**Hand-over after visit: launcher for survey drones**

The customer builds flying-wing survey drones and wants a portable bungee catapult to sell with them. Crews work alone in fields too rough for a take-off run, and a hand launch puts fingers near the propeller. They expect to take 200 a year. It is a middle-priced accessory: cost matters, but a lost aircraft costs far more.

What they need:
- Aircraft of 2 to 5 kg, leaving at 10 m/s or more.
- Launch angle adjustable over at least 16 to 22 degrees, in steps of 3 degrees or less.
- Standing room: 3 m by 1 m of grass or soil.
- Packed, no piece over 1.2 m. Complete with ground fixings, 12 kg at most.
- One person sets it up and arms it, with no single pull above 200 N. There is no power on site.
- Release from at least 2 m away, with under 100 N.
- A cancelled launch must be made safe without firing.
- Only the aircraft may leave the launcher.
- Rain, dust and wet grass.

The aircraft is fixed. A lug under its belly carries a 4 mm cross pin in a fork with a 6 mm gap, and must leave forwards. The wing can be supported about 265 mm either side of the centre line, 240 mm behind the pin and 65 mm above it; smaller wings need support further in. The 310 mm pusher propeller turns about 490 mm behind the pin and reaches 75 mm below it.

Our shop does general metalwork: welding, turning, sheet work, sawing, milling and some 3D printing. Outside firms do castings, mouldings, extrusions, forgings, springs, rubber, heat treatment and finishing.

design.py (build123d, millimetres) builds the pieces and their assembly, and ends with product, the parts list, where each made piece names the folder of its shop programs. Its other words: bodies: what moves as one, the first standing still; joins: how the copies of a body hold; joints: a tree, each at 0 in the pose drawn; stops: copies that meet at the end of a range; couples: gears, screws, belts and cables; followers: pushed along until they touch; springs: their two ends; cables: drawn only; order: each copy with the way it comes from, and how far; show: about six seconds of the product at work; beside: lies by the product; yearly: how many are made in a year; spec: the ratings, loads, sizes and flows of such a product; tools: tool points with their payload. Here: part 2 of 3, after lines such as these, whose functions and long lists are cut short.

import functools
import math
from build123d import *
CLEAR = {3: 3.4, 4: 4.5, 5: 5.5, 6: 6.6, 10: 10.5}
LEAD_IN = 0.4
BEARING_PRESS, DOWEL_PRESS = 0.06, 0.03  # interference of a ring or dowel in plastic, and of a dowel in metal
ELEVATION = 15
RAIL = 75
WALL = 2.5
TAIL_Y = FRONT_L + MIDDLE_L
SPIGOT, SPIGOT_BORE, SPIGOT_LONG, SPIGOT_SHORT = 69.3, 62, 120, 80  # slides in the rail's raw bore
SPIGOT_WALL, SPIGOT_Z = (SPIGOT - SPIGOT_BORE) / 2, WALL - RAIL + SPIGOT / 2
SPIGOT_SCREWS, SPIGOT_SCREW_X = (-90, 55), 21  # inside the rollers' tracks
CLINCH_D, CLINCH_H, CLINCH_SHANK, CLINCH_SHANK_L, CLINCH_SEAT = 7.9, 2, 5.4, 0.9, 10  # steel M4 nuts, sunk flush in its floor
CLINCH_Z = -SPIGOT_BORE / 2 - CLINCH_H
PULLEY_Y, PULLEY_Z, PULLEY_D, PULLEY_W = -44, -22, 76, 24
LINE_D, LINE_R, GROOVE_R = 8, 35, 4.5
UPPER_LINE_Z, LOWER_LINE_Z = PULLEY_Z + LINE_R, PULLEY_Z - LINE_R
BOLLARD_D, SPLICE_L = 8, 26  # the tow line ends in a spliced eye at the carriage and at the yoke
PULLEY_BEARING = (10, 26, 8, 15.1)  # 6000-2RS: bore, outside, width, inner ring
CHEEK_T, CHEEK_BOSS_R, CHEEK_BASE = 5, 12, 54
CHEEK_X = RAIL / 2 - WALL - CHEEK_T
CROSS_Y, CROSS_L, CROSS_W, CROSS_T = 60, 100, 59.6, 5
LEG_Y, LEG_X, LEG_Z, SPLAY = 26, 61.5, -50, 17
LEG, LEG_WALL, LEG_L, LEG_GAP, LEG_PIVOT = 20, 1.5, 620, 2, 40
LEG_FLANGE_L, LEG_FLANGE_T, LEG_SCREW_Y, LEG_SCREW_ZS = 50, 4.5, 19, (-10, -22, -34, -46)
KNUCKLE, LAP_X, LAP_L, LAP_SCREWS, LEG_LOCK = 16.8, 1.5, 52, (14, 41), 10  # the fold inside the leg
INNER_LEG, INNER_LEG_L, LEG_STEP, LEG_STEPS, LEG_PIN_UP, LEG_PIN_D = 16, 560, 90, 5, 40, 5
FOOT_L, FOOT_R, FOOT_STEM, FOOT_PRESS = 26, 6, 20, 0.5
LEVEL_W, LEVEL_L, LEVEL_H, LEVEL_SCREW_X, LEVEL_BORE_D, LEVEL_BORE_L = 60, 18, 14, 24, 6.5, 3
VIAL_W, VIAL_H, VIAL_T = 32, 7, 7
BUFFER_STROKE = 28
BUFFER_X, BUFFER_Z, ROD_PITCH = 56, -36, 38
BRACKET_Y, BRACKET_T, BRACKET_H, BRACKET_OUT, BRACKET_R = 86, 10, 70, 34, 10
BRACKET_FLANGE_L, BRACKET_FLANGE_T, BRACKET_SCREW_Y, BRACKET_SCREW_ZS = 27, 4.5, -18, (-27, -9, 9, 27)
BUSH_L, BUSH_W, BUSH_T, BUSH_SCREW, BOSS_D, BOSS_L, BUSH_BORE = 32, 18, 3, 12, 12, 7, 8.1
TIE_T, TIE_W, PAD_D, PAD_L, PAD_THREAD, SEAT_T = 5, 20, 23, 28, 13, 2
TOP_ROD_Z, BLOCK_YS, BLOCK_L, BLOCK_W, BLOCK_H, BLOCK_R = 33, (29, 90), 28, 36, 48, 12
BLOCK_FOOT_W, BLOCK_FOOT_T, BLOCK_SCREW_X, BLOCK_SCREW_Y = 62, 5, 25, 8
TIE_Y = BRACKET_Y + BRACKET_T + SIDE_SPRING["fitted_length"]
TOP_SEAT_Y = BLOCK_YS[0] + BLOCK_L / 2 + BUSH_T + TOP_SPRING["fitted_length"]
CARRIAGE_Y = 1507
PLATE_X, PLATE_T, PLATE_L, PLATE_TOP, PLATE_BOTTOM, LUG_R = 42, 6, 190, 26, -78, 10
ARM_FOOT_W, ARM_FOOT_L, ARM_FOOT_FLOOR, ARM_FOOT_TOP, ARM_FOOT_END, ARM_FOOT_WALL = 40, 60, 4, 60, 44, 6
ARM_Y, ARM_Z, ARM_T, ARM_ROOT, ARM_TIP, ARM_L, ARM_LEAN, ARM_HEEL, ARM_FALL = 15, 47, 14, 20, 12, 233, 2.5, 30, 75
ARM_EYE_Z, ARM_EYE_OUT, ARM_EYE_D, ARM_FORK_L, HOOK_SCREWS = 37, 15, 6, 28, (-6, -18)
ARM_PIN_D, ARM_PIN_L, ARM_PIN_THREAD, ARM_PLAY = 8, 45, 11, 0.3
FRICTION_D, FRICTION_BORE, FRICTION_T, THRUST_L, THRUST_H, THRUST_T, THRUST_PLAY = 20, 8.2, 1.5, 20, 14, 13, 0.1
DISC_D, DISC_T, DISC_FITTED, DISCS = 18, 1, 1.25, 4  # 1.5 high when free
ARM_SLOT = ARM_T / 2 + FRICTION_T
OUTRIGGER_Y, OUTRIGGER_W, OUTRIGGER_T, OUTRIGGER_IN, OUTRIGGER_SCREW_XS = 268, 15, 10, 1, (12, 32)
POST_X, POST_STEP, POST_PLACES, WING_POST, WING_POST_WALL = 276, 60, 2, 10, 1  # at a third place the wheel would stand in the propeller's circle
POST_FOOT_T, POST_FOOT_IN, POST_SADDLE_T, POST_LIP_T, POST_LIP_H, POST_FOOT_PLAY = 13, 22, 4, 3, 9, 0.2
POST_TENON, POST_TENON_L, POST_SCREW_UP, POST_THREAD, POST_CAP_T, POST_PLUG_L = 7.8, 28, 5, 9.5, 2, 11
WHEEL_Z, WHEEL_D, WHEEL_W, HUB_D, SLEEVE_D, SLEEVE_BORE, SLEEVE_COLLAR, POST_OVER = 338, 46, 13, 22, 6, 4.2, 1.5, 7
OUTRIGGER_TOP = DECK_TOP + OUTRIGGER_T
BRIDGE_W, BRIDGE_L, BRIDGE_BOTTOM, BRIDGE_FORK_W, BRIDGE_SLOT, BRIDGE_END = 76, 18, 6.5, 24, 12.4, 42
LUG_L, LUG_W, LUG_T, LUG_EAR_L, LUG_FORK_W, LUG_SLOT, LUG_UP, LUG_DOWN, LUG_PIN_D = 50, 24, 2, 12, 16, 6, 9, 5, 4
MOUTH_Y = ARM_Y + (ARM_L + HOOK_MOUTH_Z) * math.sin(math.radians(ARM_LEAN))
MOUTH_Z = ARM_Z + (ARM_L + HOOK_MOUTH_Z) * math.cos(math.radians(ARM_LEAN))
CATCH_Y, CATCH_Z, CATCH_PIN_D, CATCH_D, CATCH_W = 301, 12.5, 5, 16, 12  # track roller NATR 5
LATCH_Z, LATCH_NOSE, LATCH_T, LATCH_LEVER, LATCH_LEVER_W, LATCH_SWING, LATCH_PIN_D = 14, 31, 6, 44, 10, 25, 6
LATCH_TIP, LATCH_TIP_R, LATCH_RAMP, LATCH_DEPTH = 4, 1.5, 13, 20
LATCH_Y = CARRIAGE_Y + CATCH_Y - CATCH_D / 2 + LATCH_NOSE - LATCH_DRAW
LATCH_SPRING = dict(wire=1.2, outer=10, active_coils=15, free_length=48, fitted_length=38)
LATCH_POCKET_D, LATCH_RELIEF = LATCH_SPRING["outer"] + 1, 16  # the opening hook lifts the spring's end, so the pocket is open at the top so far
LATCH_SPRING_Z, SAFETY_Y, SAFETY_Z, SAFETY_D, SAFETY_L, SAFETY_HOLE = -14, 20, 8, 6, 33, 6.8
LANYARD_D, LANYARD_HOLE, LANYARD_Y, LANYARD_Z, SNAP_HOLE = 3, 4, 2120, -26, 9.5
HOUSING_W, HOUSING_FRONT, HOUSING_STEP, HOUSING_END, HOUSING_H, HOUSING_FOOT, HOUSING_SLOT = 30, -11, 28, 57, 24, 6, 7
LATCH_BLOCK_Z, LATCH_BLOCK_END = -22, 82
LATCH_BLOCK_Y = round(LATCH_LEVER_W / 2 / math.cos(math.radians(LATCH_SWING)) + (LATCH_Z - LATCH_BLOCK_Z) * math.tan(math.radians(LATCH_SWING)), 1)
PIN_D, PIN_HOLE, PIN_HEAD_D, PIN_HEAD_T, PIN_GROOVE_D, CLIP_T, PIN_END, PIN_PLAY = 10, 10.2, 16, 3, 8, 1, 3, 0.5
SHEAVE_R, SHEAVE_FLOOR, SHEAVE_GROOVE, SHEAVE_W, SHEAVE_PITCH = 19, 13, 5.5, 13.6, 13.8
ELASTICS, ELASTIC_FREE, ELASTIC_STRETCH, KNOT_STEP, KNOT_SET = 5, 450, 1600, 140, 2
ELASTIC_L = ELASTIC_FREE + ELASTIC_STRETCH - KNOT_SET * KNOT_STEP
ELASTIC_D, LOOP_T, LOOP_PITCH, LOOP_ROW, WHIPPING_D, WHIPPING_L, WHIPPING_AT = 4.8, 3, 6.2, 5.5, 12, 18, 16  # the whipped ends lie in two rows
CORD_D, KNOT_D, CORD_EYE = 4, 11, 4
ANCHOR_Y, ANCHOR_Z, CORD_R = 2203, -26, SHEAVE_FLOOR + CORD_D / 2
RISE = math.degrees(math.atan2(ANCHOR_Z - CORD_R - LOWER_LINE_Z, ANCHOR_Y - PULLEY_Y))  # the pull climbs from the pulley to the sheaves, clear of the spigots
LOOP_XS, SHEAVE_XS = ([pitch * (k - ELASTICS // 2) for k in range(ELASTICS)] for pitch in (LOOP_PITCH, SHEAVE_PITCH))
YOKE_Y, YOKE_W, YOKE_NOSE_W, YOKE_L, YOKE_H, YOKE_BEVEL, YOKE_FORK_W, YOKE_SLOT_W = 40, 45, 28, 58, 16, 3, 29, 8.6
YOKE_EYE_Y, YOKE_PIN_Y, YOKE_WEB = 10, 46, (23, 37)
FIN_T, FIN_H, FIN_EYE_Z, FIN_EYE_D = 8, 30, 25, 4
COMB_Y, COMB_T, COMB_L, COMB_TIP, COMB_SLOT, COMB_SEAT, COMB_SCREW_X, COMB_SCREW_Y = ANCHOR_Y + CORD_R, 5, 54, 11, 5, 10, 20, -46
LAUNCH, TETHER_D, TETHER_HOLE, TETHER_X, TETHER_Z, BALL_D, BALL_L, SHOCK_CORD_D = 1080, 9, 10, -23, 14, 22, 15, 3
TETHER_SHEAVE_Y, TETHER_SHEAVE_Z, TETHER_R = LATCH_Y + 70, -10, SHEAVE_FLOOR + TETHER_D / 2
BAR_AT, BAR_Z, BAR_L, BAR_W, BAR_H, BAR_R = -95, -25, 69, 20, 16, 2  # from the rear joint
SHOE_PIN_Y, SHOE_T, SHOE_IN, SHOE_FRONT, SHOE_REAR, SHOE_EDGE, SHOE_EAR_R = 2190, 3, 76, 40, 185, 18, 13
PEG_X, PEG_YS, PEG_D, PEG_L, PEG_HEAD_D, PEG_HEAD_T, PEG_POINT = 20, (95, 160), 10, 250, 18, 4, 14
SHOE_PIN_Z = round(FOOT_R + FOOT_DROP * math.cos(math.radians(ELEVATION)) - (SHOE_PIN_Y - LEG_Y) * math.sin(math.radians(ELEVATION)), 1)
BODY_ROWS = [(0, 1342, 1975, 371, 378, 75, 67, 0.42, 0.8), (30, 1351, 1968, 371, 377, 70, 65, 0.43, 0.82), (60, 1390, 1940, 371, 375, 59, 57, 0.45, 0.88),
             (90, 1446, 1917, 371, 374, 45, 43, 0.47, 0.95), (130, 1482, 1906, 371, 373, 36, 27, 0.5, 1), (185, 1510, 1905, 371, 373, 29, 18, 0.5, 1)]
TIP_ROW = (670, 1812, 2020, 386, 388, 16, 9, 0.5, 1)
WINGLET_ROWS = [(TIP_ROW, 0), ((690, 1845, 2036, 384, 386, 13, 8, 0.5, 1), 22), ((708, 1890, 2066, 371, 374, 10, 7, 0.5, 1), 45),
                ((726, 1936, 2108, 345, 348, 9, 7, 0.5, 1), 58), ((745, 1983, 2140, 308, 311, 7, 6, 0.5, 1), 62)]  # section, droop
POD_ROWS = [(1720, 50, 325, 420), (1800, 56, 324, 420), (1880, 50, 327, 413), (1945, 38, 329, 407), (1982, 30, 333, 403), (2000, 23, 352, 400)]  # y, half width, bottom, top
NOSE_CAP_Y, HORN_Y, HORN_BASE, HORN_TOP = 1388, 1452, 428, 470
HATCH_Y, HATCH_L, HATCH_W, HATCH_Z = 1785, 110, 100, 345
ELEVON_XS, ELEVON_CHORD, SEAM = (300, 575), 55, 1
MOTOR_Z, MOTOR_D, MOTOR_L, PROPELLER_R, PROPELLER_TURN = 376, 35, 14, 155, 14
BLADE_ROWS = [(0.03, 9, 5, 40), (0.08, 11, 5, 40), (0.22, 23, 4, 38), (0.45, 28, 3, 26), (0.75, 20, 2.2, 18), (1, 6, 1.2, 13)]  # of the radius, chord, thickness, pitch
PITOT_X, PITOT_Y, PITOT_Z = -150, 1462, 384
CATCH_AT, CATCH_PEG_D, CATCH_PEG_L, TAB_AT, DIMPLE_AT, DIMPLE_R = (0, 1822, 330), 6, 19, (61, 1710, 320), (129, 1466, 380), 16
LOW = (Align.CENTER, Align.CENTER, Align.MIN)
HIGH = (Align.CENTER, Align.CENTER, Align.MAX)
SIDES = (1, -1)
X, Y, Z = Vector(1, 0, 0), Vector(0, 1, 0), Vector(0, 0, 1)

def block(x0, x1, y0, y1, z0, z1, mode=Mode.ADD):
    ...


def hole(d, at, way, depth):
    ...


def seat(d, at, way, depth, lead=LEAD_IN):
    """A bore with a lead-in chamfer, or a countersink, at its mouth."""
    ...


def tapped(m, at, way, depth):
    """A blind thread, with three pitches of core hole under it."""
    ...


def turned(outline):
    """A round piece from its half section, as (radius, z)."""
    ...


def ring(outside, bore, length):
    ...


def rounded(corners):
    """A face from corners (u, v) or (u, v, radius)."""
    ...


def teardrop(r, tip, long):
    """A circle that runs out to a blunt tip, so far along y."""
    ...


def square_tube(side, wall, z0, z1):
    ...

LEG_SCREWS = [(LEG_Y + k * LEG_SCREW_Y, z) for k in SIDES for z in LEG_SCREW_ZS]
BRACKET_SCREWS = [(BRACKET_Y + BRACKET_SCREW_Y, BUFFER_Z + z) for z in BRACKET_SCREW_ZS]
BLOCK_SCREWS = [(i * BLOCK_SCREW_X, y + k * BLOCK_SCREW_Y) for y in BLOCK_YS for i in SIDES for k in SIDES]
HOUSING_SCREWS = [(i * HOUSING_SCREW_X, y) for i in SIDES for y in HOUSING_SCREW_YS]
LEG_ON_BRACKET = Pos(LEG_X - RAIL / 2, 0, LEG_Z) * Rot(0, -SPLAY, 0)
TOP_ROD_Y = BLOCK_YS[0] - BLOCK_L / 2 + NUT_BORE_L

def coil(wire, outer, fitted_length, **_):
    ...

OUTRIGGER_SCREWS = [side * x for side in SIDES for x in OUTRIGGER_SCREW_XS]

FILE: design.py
def make_bridge():
    """Takes the outriggers' screws, the arrest tether, and the catch roller in its fork."""
    half = BRIDGE_L / 2
    right = [(BRIDGE_W / 2, -half, 3), (BRIDGE_W / 2, half, 3), (BRIDGE_FORK_W / 2, half, 5.5), (BRIDGE_FORK_W / 2, BRIDGE_END, 1)]
    with BuildPart() as bridge:
        with BuildSketch(Plane.XY.offset(BRIDGE_BOTTOM)):
            add(rounded(right + [(-x, y, r) for x, y, r in reversed(right)]))
            with Locations((0, BRIDGE_END)):
                SlotOverall(2 * (BRIDGE_END - half + 2), BRIDGE_SLOT, rotation=90, mode=Mode.SUBTRACT)
        extrude(amount=PLATE_TOP - BRIDGE_BOTTOM)
        seat(CATCH_PIN_D - DOWEL_PRESS, (BRIDGE_FORK_W / 2, CATCH_Y - OUTRIGGER_Y, CATCH_Z), (-1, 0, 0), BRIDGE_FORK_W)
        seat(TETHER_HOLE, (TETHER_X, half, TETHER_Z), (0, -1, 0), BRIDGE_L)
        for x in OUTRIGGER_SCREWS:
            tapped(5, (x, 0, PLATE_TOP), (0, 0, -1), 12)
    return bridge.part


POST_SADDLE_W = OUTRIGGER_W + POST_FOOT_PLAY


def make_post_foot():
    """A saddle on the outrigger. The wing screw's thread ends under the tenon, which is solid."""
    half = OUTRIGGER_W / 2
    with BuildPart() as foot:
        with BuildSketch(Plane.XY.offset(-POST_LIP_H)):
            with Locations(((half - POST_FOOT_IN) / 2, 0)):
                RectangleRounded(half + POST_FOOT_IN, POST_SADDLE_W + 2 * POST_LIP_T, 1)
        extrude(amount=POST_LIP_H + POST_SADDLE_T)
        block(-POST_FOOT_IN, half, -POST_SADDLE_W / 2, POST_SADDLE_W / 2, -POST_LIP_H, 0, Mode.SUBTRACT)
        with BuildSketch():
            RectangleRounded(OUTRIGGER_W, OUTRIGGER_W, 2)
        extrude(amount=POST_FOOT_T)
        with BuildSketch(Plane.XY.offset(POST_FOOT_T)):
            RectangleRounded(POST_TENON, POST_TENON, 1)
        extrude(amount=POST_TENON_L)
        chamfer(foot.edges().group_by(Axis.Z)[-1], LEAD_IN)
        tapped(6, (0, 0, 0), (0, 0, 1), POST_THREAD)
        hole(3, (POST_TENON / 2, 0, POST_FOOT_T + POST_SCREW_UP), (-1, 0, 0), POST_TENON)
    return foot.part


WHEEL_DOWN = POST_OVER - POST_CAP_T
WING_POST_L = WHEEL_Z + WHEEL_DOWN - OUTRIGGER_TOP - POST_FOOT_T


def make_wing_post():
    with BuildPart() as post:
        square_tube(WING_POST, WING_POST_WALL, 0, WING_POST_L)
        for d, z in ((CLEAR[3], POST_SCREW_UP), (CLEAR[4], WING_POST_L - WHEEL_DOWN)):
            hole(d, (WING_POST / 2, 0, z), (-1, 0, 0), WING_POST)
    return post.part


def make_post_plug():
    """Shuts the post's top, and keeps the wheel's screw from crushing the tube."""
    with BuildPart() as plug:
        with BuildSketch():
            RectangleRounded(WING_POST, WING_POST, 1)
        extrude(amount=-POST_CAP_T)
        with BuildSketch():
            RectangleRounded(POST_TENON, POST_TENON, 1)
        extrude(amount=POST_PLUG_L)
        chamfer(plug.edges().group_by(Axis.Z)[-1], LEAD_IN)
        hole(CLEAR[4], (POST_TENON / 2, 0, WHEEL_DOWN), (-1, 0, 0), POST_TENON)
    return plug.part


SLEEVE_L = SLEEVE_COLLAR + WHEEL_W + 0.5


def make_wheel_sleeve():
    bore, r = SLEEVE_BORE / 2, SLEEVE_D / 2
    return turned([(bore, 0), (5, 0), (5, SLEEVE_COLLAR), (r, SLEEVE_COLLAR), (r, SLEEVE_L), (bore, SLEEVE_L)])


def make_launch_lug():
    with BuildPart() as lug:
        with BuildSketch(Plane.XY.offset(LUG_UP)):
            RectangleRounded(LUG_W, LUG_L, 6)
        extrude(amount=LUG_T)
        with BuildSketch(Plane.XY.offset(LUG_UP)):
            RectangleRounded(LUG_FORK_W, LUG_EAR_L, 2)
            Rectangle(LUG_SLOT, LUG_EAR_L, mode=Mode.SUBTRACT)
        extrude(amount=-LUG_UP - LUG_DOWN)
        Cylinder(LUG_PIN_D / 2, LUG_FORK_W, rotation=(0, 90, 0))
    return lug.part


# ---------------------------------------------------------------- latch, arrest, yoke and tail

def make_latch_hook():
    """The roller runs on an arc centred just under the pivot, so the pull holds the hook shut; the ramp lets the carriage back in."""
    lever, nose, level, pip = LATCH_LEVER_W / 2, -LATCH_NOSE, CATCH_Z - LATCH_Z, LATCH_SPRING_Z - LATCH_Z
    gullet, tip, end = level - CATCH_D / 2 - 0.5, level + LATCH_TIP, -LATCH_LEVER - LANYARD_HOLE
    with BuildPart() as hook:
        with BuildSketch(Plane.YZ):
            add(rounded([(nose - LATCH_RAMP, gullet, 1), (nose - LATCH_RAMP, -LATCH_DEPTH, 5), (-lever, -LATCH_DEPTH, 4), (-lever, end, 4.5), (lever, end, 4.5),
                         (lever, pip - 2), (lever + 4, pip - 2, 1), (lever + 4, pip + 2, 1), (lever, pip + 2), (lever, -LATCH_Z, 2),
                         (HOUSING_STEP - 1, -LATCH_Z, 1), (HOUSING_STEP - 1, 3, 3), (4, 7, 10), (-7, 7, 5), (-12, gullet, 2),
                         (nose + 2, gullet), (nose + 2, tip), (nose - 3, tip, 1)]))
            with BuildSketch(mode=Mode.PRIVATE) as track:
                with Locations((0, level)):
                    Circle(LATCH_NOSE)
                Polygon((2 * nose, gullet), (nose / 2, gullet), (nose / 2, LATCH_Z), (2 * nose, LATCH_Z), align=None, mode=Mode.INTERSECT)
            add(track.sketch, mode=Mode.SUBTRACT)
            for corner, r in (((nose, tip), LATCH_TIP_R), ((nose + 1, gullet), 3)):
                fillet(vertices().sort_by_distance((*corner, 0))[0], r)
            Circle((LATCH_PIN_D + 0.2) / 2, mode=Mode.SUBTRACT)
            with Locations((SAFETY_Y, SAFETY_Z - LATCH_Z)):
                Circle(SAFETY_HOLE / 2, mode=Mode.SUBTRACT)
            with Locations((0, -LATCH_LEVER)):
                Circle(LANYARD_HOLE / 2, mode=Mode.SUBTRACT)
        extrude(amount=LATCH_T / 2, both=True)
    return hook.part


def make_latch_housing():
    half = HOUSING_W / 2
    with BuildPart() as housing:
        with BuildSketch():
            with Locations((0, (HOUSING_FRONT + HOUSING_END) / 2)):
                RectangleRounded(HOUSING_W, HOUSING_END - HOUSING_FRONT, 2)
            with Locations((0, HOUSING_FRONT)):
                SlotCenterToCenter(2 * (HOUSING_STEP - HOUSING_FRONT), HOUSING_SLOT, rotation=90, mode=Mode.SUBTRACT)
        extrude(amount=HOUSING_H)
        block(-half, half, HOUSING_STEP, HOUSING_END, HOUSING_FOOT, HOUSING_H, Mode.SUBTRACT)
        seat(LATCH_PIN_D - DOWEL_PRESS, (half, 0, LATCH_Z), (-1, 0, 0), HOUSING_W)
        seat(SAFETY_D + 0.2, (half, SAFETY_Y, SAFETY_Z), (-1, 0, 0), HOUSING_W)
        for x, y in HOUSING_SCREWS:
            hole(CLEAR[5], (x, y, 0), (0, 0, 1), HOUSING_FOOT)
    return housing.part


LATCH_POCKET = LATCH_LEVER_W / 2 + LATCH_SPRING["fitted_length"] - LATCH_BLOCK_Y


def make_latch_block():
    """Nut block under the rail's top. It seats the spring, stops the open hook, and backs the pin of the tether's sheave."""
    with BuildPart() as piece:
        block(-HOUSING_W / 2, HOUSING_W / 2, LATCH_BLOCK_Y, LATCH_BLOCK_END, LATCH_BLOCK_Z, -WALL)
        seat(PIN_HOLE, (HOUSING_W / 2, TETHER_SHEAVE_Y - LATCH_Y, TETHER_SHEAVE_Z), (-1, 0, 0), HOUSING_W)
        hole(LATCH_POCKET_D, (0, LATCH_BLOCK_Y, LATCH_SPRING_Z), (0, 1, 0), LATCH_POCKET)
        block(-LATCH_POCKET_D / 2, LATCH_POCKET_D / 2, LATCH_BLOCK_Y, LATCH_BLOCK_Y + LATCH_RELIEF, LATCH_SPRING_Z, -WALL, Mode.SUBTRACT)
        for x, y in HOUSING_SCREWS:
            tapped(5, (x, y, -WALL), (0, 0, -1), 9)
    return piece.part


def make_latch_spring():
    return coil(**LATCH_SPRING)


def make_stop_bar():
    """Lies across the rear spigot, shut in by the rail's walls."""
    with BuildPart() as bar:
        with BuildSketch(Plane.YZ):
            RectangleRounded(BAR_W, BAR_H, BAR_R)
        extrude(amount=BAR_L / 2, both=True)
        for side in SIDES:
            seat(TETHER_HOLE, (0, side * BAR_W / 2, 0), (0, -side, 0), BAR_W / 2, 1)
    return bar.part


def make_sheave():
    with BuildPart() as sheave:
        Cylinder(SHEAVE_R, SHEAVE_W)
        chamfer(sheave.edges().filter_by(GeomType.CIRCLE), LEAD_IN)
        with BuildSketch(Plane.XZ):
            with Locations((SHEAVE_FLOOR + SHEAVE_GROOVE, 0)):
                Circle(SHEAVE_GROOVE)
                Rectangle(SHEAVE_R, 2 * SHEAVE_GROOVE, align=(Align.MIN, Align.CENTER))
        revolve(axis=Axis.Z, mode=Mode.SUBTRACT)
        Cylinder(PIN_HOLE / 2, SHEAVE_W, mode=Mode.SUBTRACT)
    return sheave.part


def make_comb():
    """Each slot ends in a countersunk seat."""
    half, slot = RAIL / 2, COMB_SLOT / 2
    with BuildPart() as comb:
        with BuildSketch():
            fingers = [c for x in reversed(SHEAVE_XS) for c in ((x + slot, COMB_TIP, 3), (x + slot, 0), (x - slot, 0), (x - slot, COMB_TIP, 3))]
            add(rounded([(-half, -COMB_L, 8), (half, -COMB_L, 8), (half, COMB_TIP, 3), *fingers, (-half, COMB_TIP, 3)]))
            with Locations(*[(side * COMB_SCREW_X, COMB_SCREW_Y) for side in SIDES]):
                Circle(CLEAR[5] / 2, mode=Mode.SUBTRACT)
        extrude(amount=COMB_T)
        for x in SHEAVE_XS:
            seat(COMB_SLOT, (x, 0, COMB_T), (0, 0, -1), COMB_T, (COMB_SEAT - COMB_SLOT) / 2)
    return comb.part


def make_yoke():
    """Its arms lead when it flies, and are bevelled all round. The fin holds the tether's shock cord above the elastics."""
    out, nose, fork, slot, (front, back) = YOKE_W / 2, YOKE_NOSE_W / 2, YOKE_FORK_W / 2, YOKE_SLOT_W / 2, YOKE_WEB
    right = [(slot, front, 4.2), (slot, 0, 1), (nose, 0, 5), (nose, front - 4, 8), (out, back, 10), (out, YOKE_L - 2 * YOKE_BEVEL, 4), (out - 1.5 * YOKE_BEVEL, YOKE_L, 1),
             (fork, YOKE_L, 1), (fork, back, 4.2)]
    with BuildPart() as yoke:
        with BuildSketch():
            add(rounded(right + [(-x, y, r) for x, y, r in reversed(right)]))
        extrude(amount=YOKE_H / 2, both=True)
        with BuildSketch(Plane.YZ):
            with Locations((YOKE_L, YOKE_H / 2), (YOKE_L, -YOKE_H / 2)):
                RegularPolygon(YOKE_BEVEL, 4)
        extrude(amount=out, both=True, mode=Mode.SUBTRACT)
        with BuildSketch():
            with Locations((0, (front + back) / 2)):
                RectangleRounded(FIN_T, back - front - 2, 3)
        extrude(amount=FIN_H)
        hole(FIN_EYE_D, (FIN_T / 2, (front + back) / 2, FIN_EYE_Z), (-1, 0, 0), FIN_T)
        for x, y in ((nose, YOKE_EYE_Y), (out, YOKE_PIN_Y)):
            seat(BOLLARD_D - BEARING_PRESS, (x, y, 0), (-1, 0, 0), 2 * x)
    return yoke.part


ANCHOR_GRIP, SHOE_GRIP = RAIL + PIN_PLAY, SHOE_IN + 2 * SHOE_T + PIN_PLAY


def clevis_pin(grip):
    """The groove takes a DIN 6799 clip, size 8."""
    r, groove, end = PIN_D / 2, -grip - CLIP_T - 0.05, -grip - CLIP_T - PIN_END
    return turned([(0, PIN_HEAD_T), (PIN_HEAD_D / 2 - 0.5, PIN_HEAD_T), (PIN_HEAD_D / 2, PIN_HEAD_T - 0.5), (PIN_HEAD_D / 2, 0), (r, 0), (r, -grip),
                   (PIN_GROOVE_D / 2, -grip), (PIN_GROOVE_D / 2, groove), (r, groove), (r, end + 1), (r - 1, end), (0, end)])


def make_anchor_pin():
    return clevis_pin(ANCHOR_GRIP)


def make_shoe_pin():
    return clevis_pin(SHOE_GRIP)


def shoe_flange(root):
    """A flange from the height root up, as corners (y, z)."""
    top = SHOE_PIN_Z + SHOE_EAR_R
    return [(-SHOE_FRONT, root), (SHOE_REAR, root), (SHOE_REAR, SHOE_EDGE, 4), (SHOE_EAR_R, top, 20), (-SHOE_EAR_R, top, 12), (-SHOE_FRONT, SHOE_EDGE, 4)]


SHOE_FLAT_W, SHOE_PIN_HOLE, PEG_HOLE = SHOE_IN - 2 * SHOE_T, PIN_D + 0.4, PEG_D + 0.5
PEG_HOLES = [(side * PEG_X, y) for y in PEG_YS for side in SIDES]


def make_shoe():
    """A channel; the operator stands on its tail to haul."""
    with BuildPart() as shoe:
        with BuildSketch(Plane.XZ.offset(SHOE_FRONT)):
            with Locations((0, 2 * SHOE_T)):
                SlotCenterToCenter(SHOE_FLAT_W, 4 * SHOE_T)
                SlotCenterToCenter(SHOE_FLAT_W, 2 * SHOE_T, mode=Mode.SUBTRACT)
            Rectangle(2 * SHOE_IN, 4 * SHOE_T, mode=Mode.INTERSECT)
        extrude(amount=-SHOE_FRONT - SHOE_REAR)
        with BuildSketch(Plane.YZ.offset(SHOE_IN / 2), Plane.YZ.offset(-SHOE_IN / 2 - SHOE_T)):
            add(rounded(shoe_flange(2 * SHOE_T)))
            with Locations((0, SHOE_PIN_Z)):
                Circle(SHOE_PIN_HOLE / 2, mode=Mode.SUBTRACT)
        extrude(amount=SHOE_T)
        for x, y in PEG_HOLES:
            hole(PEG_HOLE, (x, y, 0), (0, 0, 1), SHOE_T)
    return shoe.part


def make_peg():
    r = PEG_D / 2
    return turned([(0, PEG_HEAD_T), (PEG_HEAD_D / 2, PEG_HEAD_T), (PEG_HEAD_D / 2, 0), (r, 0), (r, PEG_POINT - PEG_L), (1, -PEG_L), (0, -PEG_L)])


# ---------------------------------------------------------------- bought parts

def screw(d, long, head):
    """ISO 4762 "cap", ISO 7380 "button" or ISO 10642 "flat"; the face that bears, or the top of a flat head, is at z = 0."""
    r, key = d / 2, {3: 2.5, 4: 3, 5: 4, 6: 5, 10: 8}[d] if head == "cap" else {3: 2, 4: 2.5, 5: 3, 6: 4}[d]
    tip = [(0, -long), (r - 0.4, -long), (r, 0.4 - long)]
    if head == "cap":
        rim, top = {3: 5.5, 4: 7, 5: 8.5, 6: 10, 10: 16}[d] / 2, d
        outline = [(r, 0), (rim, 0), (rim, 0.9 * d), (rim - 0.1 * d, d)]
    elif head == "button":
        rim, top = {3: 5.7, 4: 7.6, 5: 9.5, 6: 10.5}[d] / 2, 0.55 * d
        outline = [(r, 0), (rim, 0), (rim, 0.15 * top), (0.9 * rim, 0.4 * top), (0.7 * rim, 0.75 * top), (0.47 * rim, top)]
    else:
        rim, top = 1.12 * d, 0
        outline = [(r, r - rim), (rim, 0)]
    with BuildPart() as piece:
        add(turned(tip + outline + [(0, top)]))
        with BuildSketch(Plane.XY.offset(top)):
            RegularPolygon(key / 2, 6, major_radius=False)
        extrude(amount=-(0.55 if head == "cap" else 0.35) * d, mode=Mode.SUBTRACT)
    return piece.part


def locknut(d):
    flats, hexagon, high = {3: (5.5, 2.4, 4), 4: (7, 3.2, 5), 5: (8, 4.7, 6.2), 6: (10, 5.2, 7), 10: (16, 8.4, 11.4)}[d]
    with BuildPart() as nut:
        with BuildSketch():
            RegularPolygon(flats / 2, 6, major_radius=False)
        extrude(amount=hexagon)
        with Locations((0, 0, hexagon)):
            Cone(0.47 * flats, 0.4 * flats, high - hexagon, align=LOW)
        hole(d, (0, 0, 0), (0, 0, 1), high)
    return nut.part


def make_clinch_nut():
    return turned([(2, -CLINCH_SHANK_L), (CLINCH_SHANK / 2, -CLINCH_SHANK_L), (CLINCH_SHANK / 2, 0), (CLINCH_D / 2, 0), (CLINCH_D / 2, CLINCH_H), (2, CLINCH_H)])


def dowel(d, long):
    r, c = d / 2, d / 10
    return turned([(0, 0), (r - c, 0), (r, c), (r, long - c), (r - c, long), (0, long)])


def make_arm_pin():
    """ISO 7379; its shoulder is f9."""
    r, tip = (ARM_PIN_D - 0.04) / 2, -ARM_PIN_L - ARM_PIN_THREAD
    with BuildPart() as pin:
        add(turned([(0, tip), (2.4, tip), (3, tip + 0.6), (3, -ARM_PIN_L), (r, -ARM_PIN_L), (r, 0), (6.5, 0), (6.5, 5), (6, 5.5), (0, 5.5)]))
        with BuildSketch(Plane.XY.offset(5.5)):
            RegularPolygon(2, 6, major_radius=False)
        extrude(amount=-3.3, mode=Mode.SUBTRACT)
    return pin.part


def make_disc_spring():
    """As fitted; it stands on its inner edge."""
    r0, r1, flat = FRICTION_BORE / 2, DISC_D / 2, 0.6
    return turned([(r0, 0), (r0 + flat, 0), (r1, DISC_FITTED - DISC_T), (r1, DISC_FITTED), (r1 - flat, DISC_FITTED), (r0, DISC_T)])


def make_catch_roller():
    return turned([(5.05, 0.5), (CATCH_D / 2 - 0.3, 0.5), (CATCH_D / 2, 0.8), (CATCH_D / 2, CATCH_W - 0.8), (CATCH_D / 2 - 0.3, CATCH_W - 0.5), (5.05, CATCH_W - 0.5)])


def make_snap_bush():
    r, barb = SNAP_HOLE / 2 - 0.05, -WALL - 0.05
    with BuildPart() as bush:
        add(turned([(4.2, 1.6), (5.4, 1.6), (6, 1), (6, 0), (r, 0), (r, barb), (r + 0.45, barb), (r - 0.3, -8), (3.5, -8), (3.5, 0.9)]))
        with Locations((0, 0, -1)):
            with PolarLocations(0, 2, angular_range=180):
                Box(12, 1.5, 8, align=HIGH, mode=Mode.SUBTRACT)
    return bush.part


def inner_ring(bore, outside, wide, shoulder):
    return ring(shoulder, bore, wide)


def outer_ring(bore, outside, wide, shoulder):
    r0, r1, r2 = shoulder / 2 + 0.1, outside / 2 - 1.6, outside / 2
    half = [(r0, 0.3), (r1, 0.3), (r1, 0), (r2 - 0.3, 0), (r2, 0.3)]
    return turned(half + [(r, wide - z) for r, z in reversed(half)])


def make_clip():
    with BuildPart() as clip:
        with BuildSketch():
            Circle(8)
            Circle(PIN_GROOVE_D / 2, mode=Mode.SUBTRACT)
            Polygon((0, -3.3), (9, -4.5), (9, 4.5), (0, 3.3), align=None, mode=Mode.SUBTRACT)
        extrude(amount=CLIP_T)
    return clip.part


def wing_screw(d, long):
    with BuildPart() as piece:
        Cylinder(d / 2, long, align=HIGH)
        Cone(5, 4, 6, align=LOW)
        with BuildSketch(Plane.XZ):
            add(rounded([(-4, 1), (4, 1), (12, 7, 2), (9, 13, 2.5), (2, 6), (-2, 6), (-9, 13, 2.5), (-12, 7, 2)]))
        extrude(amount=1, both=True)
    return piece.part


def detent_pin(d, long, knob):
    r = d / 2
    return turned([(0, -long), (r - 1, -long), (r, 1 - long), (r, 0), (knob / 2, 0), (knob / 2, 1.5), (0.3 * knob, 2.5), (0.3 * knob, 4), (knob / 2, 5), (knob / 2, 6.5), (0, 6.5)])


def make_pad():
    r, ribs = PAD_D / 2, []
    for z in (7, 13, 19):
        ribs += [(r, z - 0.8), (r - 0.7, z), (r, z + 0.8)]
    return turned([(3, 0), (r - 1, 0), (r, 1), *ribs, (r, PAD_L - 3), (r - 1, PAD_L - 1), (r - 3, PAD_L), (0, PAD_L), (0, PAD_THREAD), (3, PAD_THREAD)])


def make_foot():
    stem = INNER_LEG - 2 * LEG_WALL + FOOT_PRESS
    with BuildPart() as foot:
        Box(stem, stem, FOOT_STEM, align=LOW)
        Box(LEG, LEG, 4, align=HIGH)
        with Locations((0, 0, -4)):
            Cone(FOOT_R - 0.3, LEG / 2 - 0.3, FOOT_L - FOOT_R - 4, align=HIGH)
        with Locations((0, 0, FOOT_R - FOOT_L)):
            Sphere(FOOT_R)
    return foot.part


def make_vial():
    with BuildPart() as vial:
        with BuildSketch(Plane.XZ):
            SlotOverall(VIAL_W, VIAL_H)
        extrude(amount=VIAL_T)
    return vial.part


def make_tyre():
    with BuildPart() as tyre:
        with BuildSketch(Plane.XZ):
            add(rounded([(HUB_D / 2, 0, 1), (WHEEL_D / 2, 0, 6), (WHEEL_D / 2, WHEEL_W, 6), (HUB_D / 2, WHEEL_W, 1)]))
        revolve(axis=Axis.Z)
    return tyre.part


def make_hub():
    half = [(SLEEVE_D / 2 + 0.1, 0), (5, 0), (6, 2.5), (HUB_D / 2 - 1.5, 2.5), (HUB_D / 2, 1)]
    return turned(half + [(r, WHEEL_W - z) for r, z in reversed(half)])


LOOP_R = BOLLARD_D / 2 + 2.5

def make_elastic():
    """Latex tube of 10 x 5, 400 long at rest, as stretched. A cord loop is whipped into each end."""
    ends = [(Vector(0, LOOP_ROW, WHIPPING_AT), Z, 0), (Vector(0, 0, ELASTIC_L - WHIPPING_AT), -Z, ELASTIC_L)]
    with BuildPart() as elastic:
        for at, inward, z in ends:
            add(Solid.make_cylinder(WHIPPING_D / 2, WHIPPING_L, Plane(at, z_dir=inward)))
            with BuildSketch(Plane.YZ) as loop:
                with Locations(Pos(0, z) * Rot(0, 0, math.degrees(math.atan2(-at.Y, at.Z - z)))):
                    add(teardrop(LOOP_R, LOOP_T, WHIPPING_AT + 3))
                    Circle(0.97 * BOLLARD_D / 2, mode=Mode.SUBTRACT)
            extrude(loop.sketch, LOOP_T / 2, both=True)
        start, end = (at + inward * WHIPPING_L / 2 for at, inward, _ in ends)
        add(Solid.make_cylinder(ELASTIC_D / 2, (end - start).length, Plane(start, z_dir=end - start)))
    return elastic.part


KNOT_Z = COMB_T + KNOT_D / math.sqrt(2) - COMB_SEAT / 2
CORD_L = (ANCHOR_Y - YOKE_Y - YOKE_PIN_Y) - ELASTIC_L - BOLLARD_D / 2 - CORD_EYE / 2 + 0.8


def make_draw_cord():
    """The taut part, about the sheave's centre: the eye in the elastic's loop, the knots that are not in use, and the knot in the comb."""
    lead, up = Rot(RISE, 0, 0), KNOT_Z - ANCHOR_Z
    along = lambda back: (lead * Pos(0, -back, -CORD_R)).position
    wrap = up + CORD_R * math.pi / 2
    with BuildPart() as cord:
        with BuildLine() as path:
            leg = Line(along(CORD_L - CORD_D - CORD_EYE), along(0))
            TangentArc(along(0), (0, CORD_R, 0), tangent=leg % 1)
            Line((0, CORD_R, 0), (0, CORD_R, up + KNOT_D))
        with BuildSketch(Plane(leg @ 0, z_dir=leg % 0)) as section:
            Circle(CORD_D / 2)
        sweep(section.sketch, path.line)
        with Locations((0, CORD_R, up), *[along((k + 1) * KNOT_STEP - wrap) for k in range(KNOT_SET)]):
            Sphere(KNOT_D / 2)
        with BuildSketch(Plane(lead * Pos(0, -CORD_L, -CORD_R))) as eye:
            add(teardrop(CORD_EYE / 2 + CORD_D, CORD_D / 2 + 0.5, 4 * CORD_D))
            Circle(CORD_EYE / 2, mode=Mode.SUBTRACT)
        extrude(eye.sketch, CORD_D / 2 + 0.1, both=True)
    return cord.part


def make_spliced_eye():
    """The tow line's end, buried in itself for fifty diameters; the line leaves along y."""
    with BuildPart() as eye:
        with BuildSketch():
            add(teardrop(BOLLARD_D / 2 + LINE_D, LINE_D / 2, SPLICE_L))
        extrude(amount=LINE_D / 2, both=True)
        fillet(eye.edges().filter_by(Plane.XY).filter_by(lambda e: e.center().Y < SPLICE_L - 1), LINE_D / 3)
        with BuildSketch():
            add(teardrop(BOLLARD_D / 2, 0.3, BOLLARD_D + 2))
        extrude(amount=LINE_D / 2, both=True, mode=Mode.SUBTRACT)
    return eye.part


def make_stopper_ball():
    with BuildPart() as ball:
        with Locations((0, 0, BALL_L / 2)):
            Sphere(BALL_D / 2)
        Cylinder(BALL_D / 2 + 1, BALL_L, align=LOW, mode=Mode.INTERSECT)
        hole(TETHER_D, (0, 0, 0), (0, 0, 1), BALL_L)
    return ball.part


def make_toggle():
    return turned([(0, -35), (6, -35), (8, -32), (8, 32), (6, 35), (0, 35)])


# ---------------------------------------------------------------- the aircraft, a separate product

def aerofoil(row, droop=0):
    x, lead, trail, z0, z1, above, below, nose, tail = row
    peak = nose / (nose + tail)
    points = []
    for k in range(-14, 15):
        f = (1 - math.cos(math.pi * abs(k) / 14)) / 2
        full = (f / peak) ** nose * ((1 - f) / (1 - peak)) ** tail
        out = (above * full + f) if k < 0 else -(below * full + f)
        points.append((x + out * math.sin(math.radians(droop)), lead + f * (trail - lead), z0 + f * (z1 - z0) + out * math.cos(math.radians(droop))))
    steps = list(range(15))
    down = Vector(points[15]) - Vector(points[13])
    down = Vector(down.X, 0, down.Z) / 2
    upper = Edge.make_spline(points[:15], [Vector(points[1]) - Vector(points[0]), down], parameters=steps, scale=False)
    lower = Edge.make_spline(points[14:], [down, Vector(points[-1]) - Vector(points[-2])], parameters=steps, scale=False)
    return Wire([upper, lower, Edge.make_line(points[-1], points[0])])


def body_row(x):
    """A section of the centre body, on a smooth curve through BODY_ROWS."""
    rows = [(-BODY_ROWS[1][0], *BODY_ROWS[1][1:]), *BODY_ROWS, TIP_ROW]
    k = max(i for i in range(1, len(rows) - 2) if rows[i][0] <= abs(x))
    before, a, b, after = rows[k - 1:k + 3]
    step = b[0] - a[0]
    t = (abs(x) - a[0]) / step
    return (x, *((1 + 2 * t) * (1 - t) ** 2 * a[i] + t * t * (3 - 2 * t) * b[i] + t * (1 - t) ** 2 * step * (b[i] - before[i]) / (b[0] - before[0])
                 + t * t * (t - 1) * step * (after[i] - a[i]) / (after[0] - a[0]) for i in range(1, 9)))


@functools.cache
def centre_body():
    pod = [Wire(Plane((0, y, (low + top) / 2), (0, 0, 1), (0, 1, 0)) * Edge.make_ellipse((top - low) / 2, half)) for y, half, low, top in POD_ROWS]
    return Solid.make_loft([aerofoil(body_row(BODY_ROWS[-1][0] * k / 9)) for k in range(-9, 10)]) + Solid.make_loft(pod)


def hatch_box(gap):
    with BuildPart() as box:
        with BuildSketch(Plane.XY.offset(HATCH_Z)):
            with Locations((0, HATCH_Y)):
                RectangleRounded(HATCH_W + 2 * gap, HATCH_L + 2 * gap, 8)
        extrude(amount=-60)
    return box.part


def make_fuselage():
    with BuildPart() as body:
        add(centre_body())
        block(-100, 100, 1300, NOSE_CAP_Y, 300, 460, Mode.SUBTRACT)
        add(hatch_box(SEAM), mode=Mode.SUBTRACT)
        lug = CARRIAGE_Y + MOUTH_Y
        block(-LUG_W / 2 - 1, LUG_W / 2 + 1, lug - LUG_L / 2 - 1, lug + LUG_L / 2 + 1, 280, MOUTH_Z + LUG_UP + LUG_T, Mode.SUBTRACT)
        hole(30, (0, HORN_Y, HORN_BASE), (0, 0, 1), 40)
        hole(8, (PITOT_X, PITOT_Y, PITOT_Z), (0, 1, 0), 60)
        with BuildSketch(Plane.XY.offset(290)):  # cooling inlet and side vents
            add(rounded([(0, 1452, 2), (17, 1490, 2), (-17, 1490, 2)]))
            with Locations((50, 1633), (-50, 1633)):
                SlotOverall(40, 8, rotation=90)
        extrude(amount=30, mode=Mode.SUBTRACT)
        with Locations(*[(side * DIMPLE_AT[0], *DIMPLE_AT[1:]) for side in SIDES]):
            Sphere(DIMPLE_R, mode=Mode.SUBTRACT)
        hole(CATCH_PEG_D, TAB_AT, Z, 12)
    return body.part


def make_nose_cap():
    with BuildPart() as cap:
        add(centre_body())
        block(-100, 100, 1300, NOSE_CAP_Y, 300, 460, Mode.INTERSECT)
    return cap.part


def make_hatch():
    with BuildPart() as hatch:
        add(centre_body())
        add(hatch_box(0), mode=Mode.INTERSECT)
        hole(CATCH_PEG_D, CATCH_AT, -Z, CATCH_PEG_L)
    return hatch.part


def make_hatch_peg():
    r = CATCH_PEG_D / 2
    return turned([(0, 0), (r, 0), (r, 1 - CATCH_PEG_L), (r - 1, -CATCH_PEG_L), (0, -CATCH_PEG_L)])


def make_hatch_tab():
    with BuildPart() as tab:
        Cylinder(CATCH_PEG_D / 2, 12, align=LOW)
        with BuildSketch():
            SlotOverall(22, CATCH_PEG_D + 2)
        extrude(amount=-3)
    return tab.part


def make_horn():
    high = HORN_TOP - HORN_BASE
    with BuildPart() as horn:
        with BuildSketch(Plane.XZ):
            add(rounded([(0, 0), (15, 0), (15, 14, 10), (9.5, high, 9), (0, high)]))
        revolve(axis=Axis.Z)
    return horn.part


def elevon_cut(gap):
    root, tip = BODY_ROWS[-1], TIP_ROW
    ends = [(x, root[2] + (tip[2] - root[2]) * (x - root[0]) / (tip[0] - root[0])) for x in (ELEVON_XS[0] - gap, ELEVON_XS[1] + gap)]
    with BuildPart() as cut:
        with BuildSketch(Plane.XY.offset(340)):
            add(rounded([(x, y - ELEVON_CHORD) for x, y in ends] + [(x, y + 10) for x, y in reversed(ends)]))
        extrude(amount=80)
    return cut.part


def wing_panel(gap, mode):
    with BuildPart() as panel:
        add(Solid.make_loft([aerofoil(BODY_ROWS[-1]), aerofoil(TIP_ROW)]))
        add(elevon_cut(gap), mode=mode)
    return panel.part


def make_port_wing():
    return wing_panel(2 * SEAM, Mode.SUBTRACT)


def make_port_elevon():
    return wing_panel(0, Mode.INTERSECT)


def make_port_winglet():
    with BuildPart() as tip:
        add(Solid.make_loft([aerofoil(row, droop) for row, droop in WINGLET_ROWS]))
    return tip.part


def make_starboard_wing():
    return mirror(make_port_wing(), Plane.YZ)


def make_starboard_elevon():
    return mirror(make_port_elevon(), Plane.YZ)


def make_starboard_winglet():
    return mirror(make_port_winglet(), Plane.YZ)


def make_motor():
    return turned([(0, 0), (MOTOR_D / 2, 0), (MOTOR_D / 2, MOTOR_L - 4), (MOTOR_D / 2 - 5, MOTOR_L), (2.5, MOTOR_L), (2.5, MOTOR_L + 12), (0, MOTOR_L + 12)])


def make_propeller():
    sections = []
    for f, chord, thick, pitch in BLADE_ROWS:
        across = Plane((f * PROPELLER_R, 0, 7), (0, math.cos(math.radians(pitch)), math.sin(math.radians(pitch))), (1, 0, 0))
        sections.append(Wire(across * Edge.make_ellipse(chord / 2, thick / 2)))
    with BuildPart() as propeller:
        add(turned([(0, 24), (4, 22), (10, 14), (10, 0), (0, 0)]))
        with PolarLocations(0, 2, start_angle=90):
            add(Solid.make_loft(sections, ruled=True))
        hole(5.1, (0, 0, 0), (0, 0, 1), 12)
    return propeller.part


def make_pitot():
    return turned([(0, 0), (2, 0), (4, 6), (4, 60), (0, 60)])


# ---------------------------------------------------------------- where each copy sits, and in which order it goes in

ON_RAIL = Pos(0, 0, SHOE_PIN_Z) * Rot(-ELEVATION, 0, 0) * Pos(0, -SHOE_PIN_Y, -LOWER_LINE_Z)
ON_CARRIAGE = ON_RAIL * Pos(0, CARRIAGE_Y, 0)
ON_ARM = ON_CARRIAGE * Pos(0, ARM_Y, ARM_Z) * Rot(-ARM_LEAN, 0, 0)
ON_LATCH = ON_RAIL * Pos(0, LATCH_Y, 0)
ON_YOKE = ON_RAIL * Pos(0, PULLEY_Y, LOWER_LINE_Z) * Rot(RISE, 0, 0) * Pos(0, YOKE_Y - PULLEY_Y, 0)
ON_BAR = ON_RAIL * Pos(0, TAIL_Y + BAR_AT, BAR_Z)
ON_FLOOR = Pos()
HAND = {1: "port", -1: "starboard"}

places, bodies, joins, joints, stops, couples, springs = {}, {"ground": []}, [], [], [], [], []


def spot(frame, *at):
    return list(Plane(frame).from_local_coords(at))


def way(frame, direction):
    return list(Plane(frame).from_local_coords(direction) - frame.position)


def aim(frame, at, direction, across=None):
    """A place at a point of the frame, with its z along the direction."""
    return frame * Plane(at, x_dir=across, z_dir=direction).location


def fit(piece, body, *where):
    """Places copies of a piece on a body, and gives their names."""
    names = []
    for place in where:
        places.setdefault(piece, []).append(place)
        names.append(f"{piece}-{len(places[piece])}")
    bodies.setdefault(body, []).extend(names)
    return names


def put(names, frame=None, direction=None, travel=30):
    return {"put": names} if frame is None else {"put": names, "from": way(frame, direction), "travel": travel}


def fasten(piece, body, frame, points, direction, travel=30):
    """The step that puts in screws, nuts or pins along their axes."""
    return put(fit(piece, body, *[aim(frame, at, direction) for at in points]), frame, direction, travel)


def group(name, steps, frame, direction, travel):
    return [{"group": name, "steps": steps}, put(["@" + name], frame, direction, travel)]


def joint(name, kind, on, frame, at, axis, **more):
    joints.append({"name": name, "type": kind, "on": on, "moves": name, "at": spot(frame, *at), "axis": way(frame, axis), **more})


def stop(name, at, *between):
    stops.append({"joint": name, "at": at, "between": list(between)})


def bearing(size, body, turning, frame, at, direction):
    place = aim(frame, at, direction)
    return fit(f"Bearing {size} inner ring", body, place) + fit(f"Bearing {size} outer ring", turning, place)


def buffer_block(piece, y, screws):
    return [put(fit(piece, "rail", ON_RAIL * Pos(0, y, 0)), ON_RAIL, Z), fasten("Cap screw M4x12", "rail", ON_RAIL, [(*at, BLOCK_FOOT_T) for at in screws], Z, 60)]


def front_length():
    """The front rail with the head: cheeks, buffers, pulley, level and leg brackets."""
    side_x = RAIL / 2
    steps = [put(fit("Front rail", "rail", ON_RAIL))]
    steps.append(put(fit("Cross plate", "rail", ON_RAIL * Pos(0, CROSS_Y, -WALL - CROSS_T)), ON_RAIL, -Y, 120))
    steps += buffer_block("Rod block", BLOCK_YS[0], BLOCK_SCREWS[:4])
    steps.append(put(fit("Level holder", "rail", ON_RAIL * Pos(0, 0, -RAIL)), ON_RAIL, -Z))
    steps.append(put(fit("Vial", "rail", ON_RAIL * Pos(0, VIAL_T + 0.5, -RAIL - LEVEL_H / 2)), ON_RAIL, -Y))
    joins.append(["Vial-1", "Level holder-1", "glue"])
    steps.append(fasten("Cap screw M3x20", "rail", ON_RAIL, [(k * LEVEL_SCREW_X, LEVEL_L / 2, LEVEL_BORE_L - RAIL - LEVEL_H) for k in SIDES], -Z))
    nuts = fit("Locknut M3", "rail", *[aim(ON_RAIL, (k * LEVEL_SCREW_X, LEVEL_L / 2, WALL - RAIL), Z) for k in SIDES])
    steps.append({"put": nuts, "path": [way(ON_RAIL, Z * 10), way(ON_RAIL, Y * -30)]})
    for side in SIDES:
        out, name = X * side, f"{HAND[side]} buffer"
        steps.append(put(fit("Cheek", "rail", ON_RAIL * Pos(side * (CHEEK_X + CHEEK_T / 2), 0, 0)), ON_RAIL, -Y, 100))
        bracket = fit("Side bracket", "rail", ON_RAIL * Pos(side * side_x, BRACKET_Y, BUFFER_Z) * Rot(0, 90 - 90 * side, 0))
        steps.append(put(bracket, ON_RAIL, out))
        steps.append(fasten("Cap screw M4x12", "rail", ON_RAIL, [(side * (side_x + BRACKET_FLANGE_T), y, z) for y, z in BRACKET_SCREWS], out, 50))
        x, zs, front = side * BUFFER_X, [BUFFER_Z + k * ROD_PITCH / 2 for k in SIDES], BRACKET_Y - BUSH_T
        bushes = fit("Bush", "rail", *[aim(ON_RAIL, (x, BRACKET_Y, z), -Y, Z) for z in zs])
        steps.append(put(bushes, ON_RAIL, -Y, 110))
        steps.append(fasten("Cap screw M3x12", "rail", ON_RAIL, [(x, front, z + k * BUSH_SCREW) for z in zs for k in SIDES], -Y, 110))
        rods = fit("Side rod", name, *[aim(ON_RAIL, (x, front, z), Y) for z in zs])
        tie = fit("Tie plate", name, aim(ON_RAIL, (x, TIE_Y, BUFFER_Z), Y, Z))
        pads = fasten("Buffer pad", name, ON_RAIL, [(x, TIE_Y + TIE_T, z) for z in zs], Y)
        coils = fasten("Side spring", "rail", ON_RAIL, [(x, BRACKET_Y + BRACKET_T, z) for z in zs], Y, 100)
        steps += [coils, put(rods, ON_RAIL, Y, 120), put(tie, ON_RAIL, Y), pads]
        washers = fasten("Washer M6", name, ON_RAIL, [(x, front, z) for z in zs], -Y, 110)
        steps += [washers, fasten("Locknut M6", name, ON_RAIL, [(x, front - 1.6, z) for z in zs], -Y, 110)]
        joint(name, "slide", "rail", ON_RAIL, (x, BRACKET_Y, BUFFER_Z), -Y, range=[0, BUFFER_STROKE])
        stop(name, 0, washers["put"][0], bushes[0])
        stop(name, BUFFER_STROKE, rods[0], bracket[0])
        for copy, z in zip(coils["put"], zs):
            springs.append({"copy": copy, "from": ["rail", spot(ON_RAIL, x, BRACKET_Y + BRACKET_T, z)], "to": [name, spot(ON_RAIL, x, TIE_Y, z)]})
        followers.append({"joint": name, "between": [pads["put"][0], f"Striker-{SIDES.index(side) + 1}"], "toward": -1})

        at_leg = ON_RAIL * Pos(side * side_x, LEG_Y, 0) * Rot(0, 0, 90 - 90 * side)
        steps.append(put(fit("Leg bracket", "rail", at_leg), ON_RAIL, out, 50))
        steps.append(fasten("Button screw M4x12", "rail", ON_RAIL, [(side * (side_x + LEG_FLANGE_T), y, z) for y, z in LEG_SCREWS], out, 50))
        steps.append(put(fit("Knuckle", "rail", at_leg * LEG_ON_BRACKET), at_leg * LEG_ON_BRACKET, X))
        steps.append(fasten("Button screw M5x16", "rail", at_leg * LEG_ON_BRACKET, [(KNUCKLE / 2, 0, z) for z in LAP_SCREWS], X))

    name, rear = "top buffer", BLOCK_YS[0] + BLOCK_L / 2
    bush = fit("Bush", "rail", aim(ON_RAIL, (0, rear, TOP_ROD_Z), Y, X))
    steps.append({"put": bush, "path": [way(ON_RAIL, Y * 12), way(ON_RAIL, Z * 40)]})
    screws = fit("Cap screw M3x12", "rail", *[aim(ON_RAIL, (k * BUSH_SCREW, rear + BUSH_T, TOP_ROD_Z), Y) for k in SIDES])
    steps.append({"put": screws, "path": [way(ON_RAIL, Y * 16), way(ON_RAIL, Z * 40)]})
    steps += buffer_block("Spring block", BLOCK_YS[1], BLOCK_SCREWS[4:])  # after the bush, so that the driver reaches its screws
    steps.append(fasten("Top spring", "rail", ON_RAIL, [(0, rear + BUSH_T, TOP_ROD_Z)], Y, 130))
    steps.append(fasten("Top rod", name, ON_RAIL, [(0, TOP_ROD_Y, TOP_ROD_Z)], Y, 170))
    steps.append(fasten("Spring seat", name, ON_RAIL, [(0, TOP_SEAT_Y, TOP_ROD_Z)], Y))
    pad = fasten("Buffer pad", name, ON_RAIL, [(0, TOP_SEAT_Y + SEAT_T, TOP_ROD_Z)], Y)
    washer = fasten("Washer M6", name, ON_RAIL, [(0, TOP_ROD_Y, TOP_ROD_Z)], -Y, 40)
    steps += [pad, washer, fasten("Locknut M6", name, ON_RAIL, [(0, TOP_ROD_Y - 1.6, TOP_ROD_Z)], -Y, 40)]
    joint(name, "slide", "rail", ON_RAIL, (0, rear, TOP_ROD_Z), -Y, range=[0, BUFFER_STROKE])
    stop(name, 0, washer["put"][0], "Rod block-1")
    stop(name, BUFFER_STROKE, "Top rod-1", bush[0])
    springs.append({"copy": "Top spring-1", "from": ["rail", spot(ON_RAIL, 0, rear + BUSH_T, TOP_ROD_Z)], "to": [name, spot(ON_RAIL, 0, TOP_SEAT_Y, TOP_ROD_Z)]})
    followers.append({"joint": name, "between": [pad["put"][0], "Arm foot-1"], "toward": -1})

    hub, inner = ON_RAIL * Pos(0, PULLEY_Y, PULLEY_Z), PULLEY_W / 2 - PULLEY_BEARING[2]
    wheel = [put(fit("Pulley", "pulley", aim(hub, (0, 0, 0), X)))]
    for side in SIDES:
        rings = bearing(6000, "rail", "pulley", hub, (side * inner, 0, 0), X * side)
        joins.append([rings[1], "Pulley-1", "press"])
        wheel.append(put(rings, hub, X * side))
        if side > 0:
            wheel.append(put(fit("Bearing spacer", "rail", aim(hub, (-inner, 0, 0), X)), hub, -X))
    steps += group("pulley", wheel, hub, -Y, 80)
    steps.append(put(fit("Pulley spacer", "rail", *[aim(hub, (side * PULLEY_W / 2, 0, 0), X * side) for side in SIDES]), hub, -Y, 70))
    steps.append(fasten("Cap screw M10x85", "rail", hub, [(CHEEK_X + CHEEK_T, 0, 0)], X, 100))
    steps.append(fasten("Locknut M10", "rail", hub, [(-CHEEK_X - CHEEK_T, 0, 0)], -X))
    joint("pulley", "hinge", "rail", hub, (0, 0, 0), X)
    return steps


def joint_screws(y):
    return fasten("Button screw M4x6", "rail", ON_RAIL, [(k * SPIGOT_SCREW_X, y, -RAIL) for k in SIDES], -Z)


def spigot(y):
    """The screws draw it onto the floor of both lengths, which lines their tracks up. The rear one carries the stop bar."""
    steps = [put(fit("Spigot", "rail", ON_RAIL * Pos(0, y, SPIGOT_Z)))]
    nuts = fasten("Clinch nut M4", "rail", ON_RAIL, [(k * SPIGOT_SCREW_X, y + at, SPIGOT_Z + CLINCH_Z) for at in SPIGOT_SCREWS for k in SIDES], Z, SPIGOT + 10)
    joins.extend([nut, steps[0]["put"][0], "press"] for nut in nuts["put"])
    steps.append(nuts)
    if y == TAIL_Y:
        steps.append(put(fit("Stop bar", "rail", ON_BAR), ON_RAIL, X, BAR_L + 10))
    return group(f"spigot at {y}", steps, ON_RAIL, Y, SPIGOT_LONG + 10) + [joint_screws(y + SPIGOT_SCREWS[0])]


def push_arm():
    """The arm, and the clutch that it turns in."""
    on, hub, name = ON_CARRIAGE, ON_CARRIAGE * Pos(0, ARM_Y, ARM_Z), "push arm"
    arm = [put(fit("Push arm", name, ON_ARM)), put(fit("Belly hook", name, ON_ARM * Pos(0, 0, ARM_L)), ON_ARM, Z, 40)]
    arm.append(fasten("Button screw M4x20", name, ON_ARM, [(ARM_T / 2, 0, ARM_L + z) for z in HOOK_SCREWS], X))
    arm.append(fasten("Locknut M4", name, ON_ARM, [(-ARM_T / 2, 0, ARM_L + z) for z in HOOK_SCREWS], -X))
    steps = group(name, arm, on, Z, 40)
    washers = fit("Friction washer", "carriage", *[aim(hub, (side * ARM_T / 2, 0, 0), X * side) for side in SIDES])
    face = ARM_SLOT + THRUST_T
    steps += [put(washers, on, Z), put(fit("Thrust pad", "carriage", aim(hub, (face, 0, 0), -X, Y)), on, X)]
    pin = [fasten("Arm pin", "carriage", hub, [(face + DISCS * DISC_FITTED, 0, 0)], X)]
    for k in reversed(range(DISCS)):
        pin.append(put(fit("Disc spring", "carriage", aim(hub, (face + (k + k % 2) * DISC_FITTED, 0, 0), -X if k % 2 else X)), on, -X, 70))
    steps += group("arm pin", pin, on, X, 70)
    steps += [fasten("Washer M6", "carriage", hub, [(-ARM_FOOT_W / 2, 0, 0)], -X), fasten("Locknut M6", "carriage", hub, [(-ARM_FOOT_W / 2 - 1.6, 0, 0)], -X)]
    joint(name, "hinge", "carriage", hub, (0, 0, 0), X, range=[0, ARM_FALL], after={"flight": FLIGHT}, holds_by=[washers[0], "Push arm-1"])
    stop(name, 0, "Push arm-1", "Arm foot-1")
    stop(name, ARM_FALL, "Push arm-1", "Arm foot-1")
    return steps
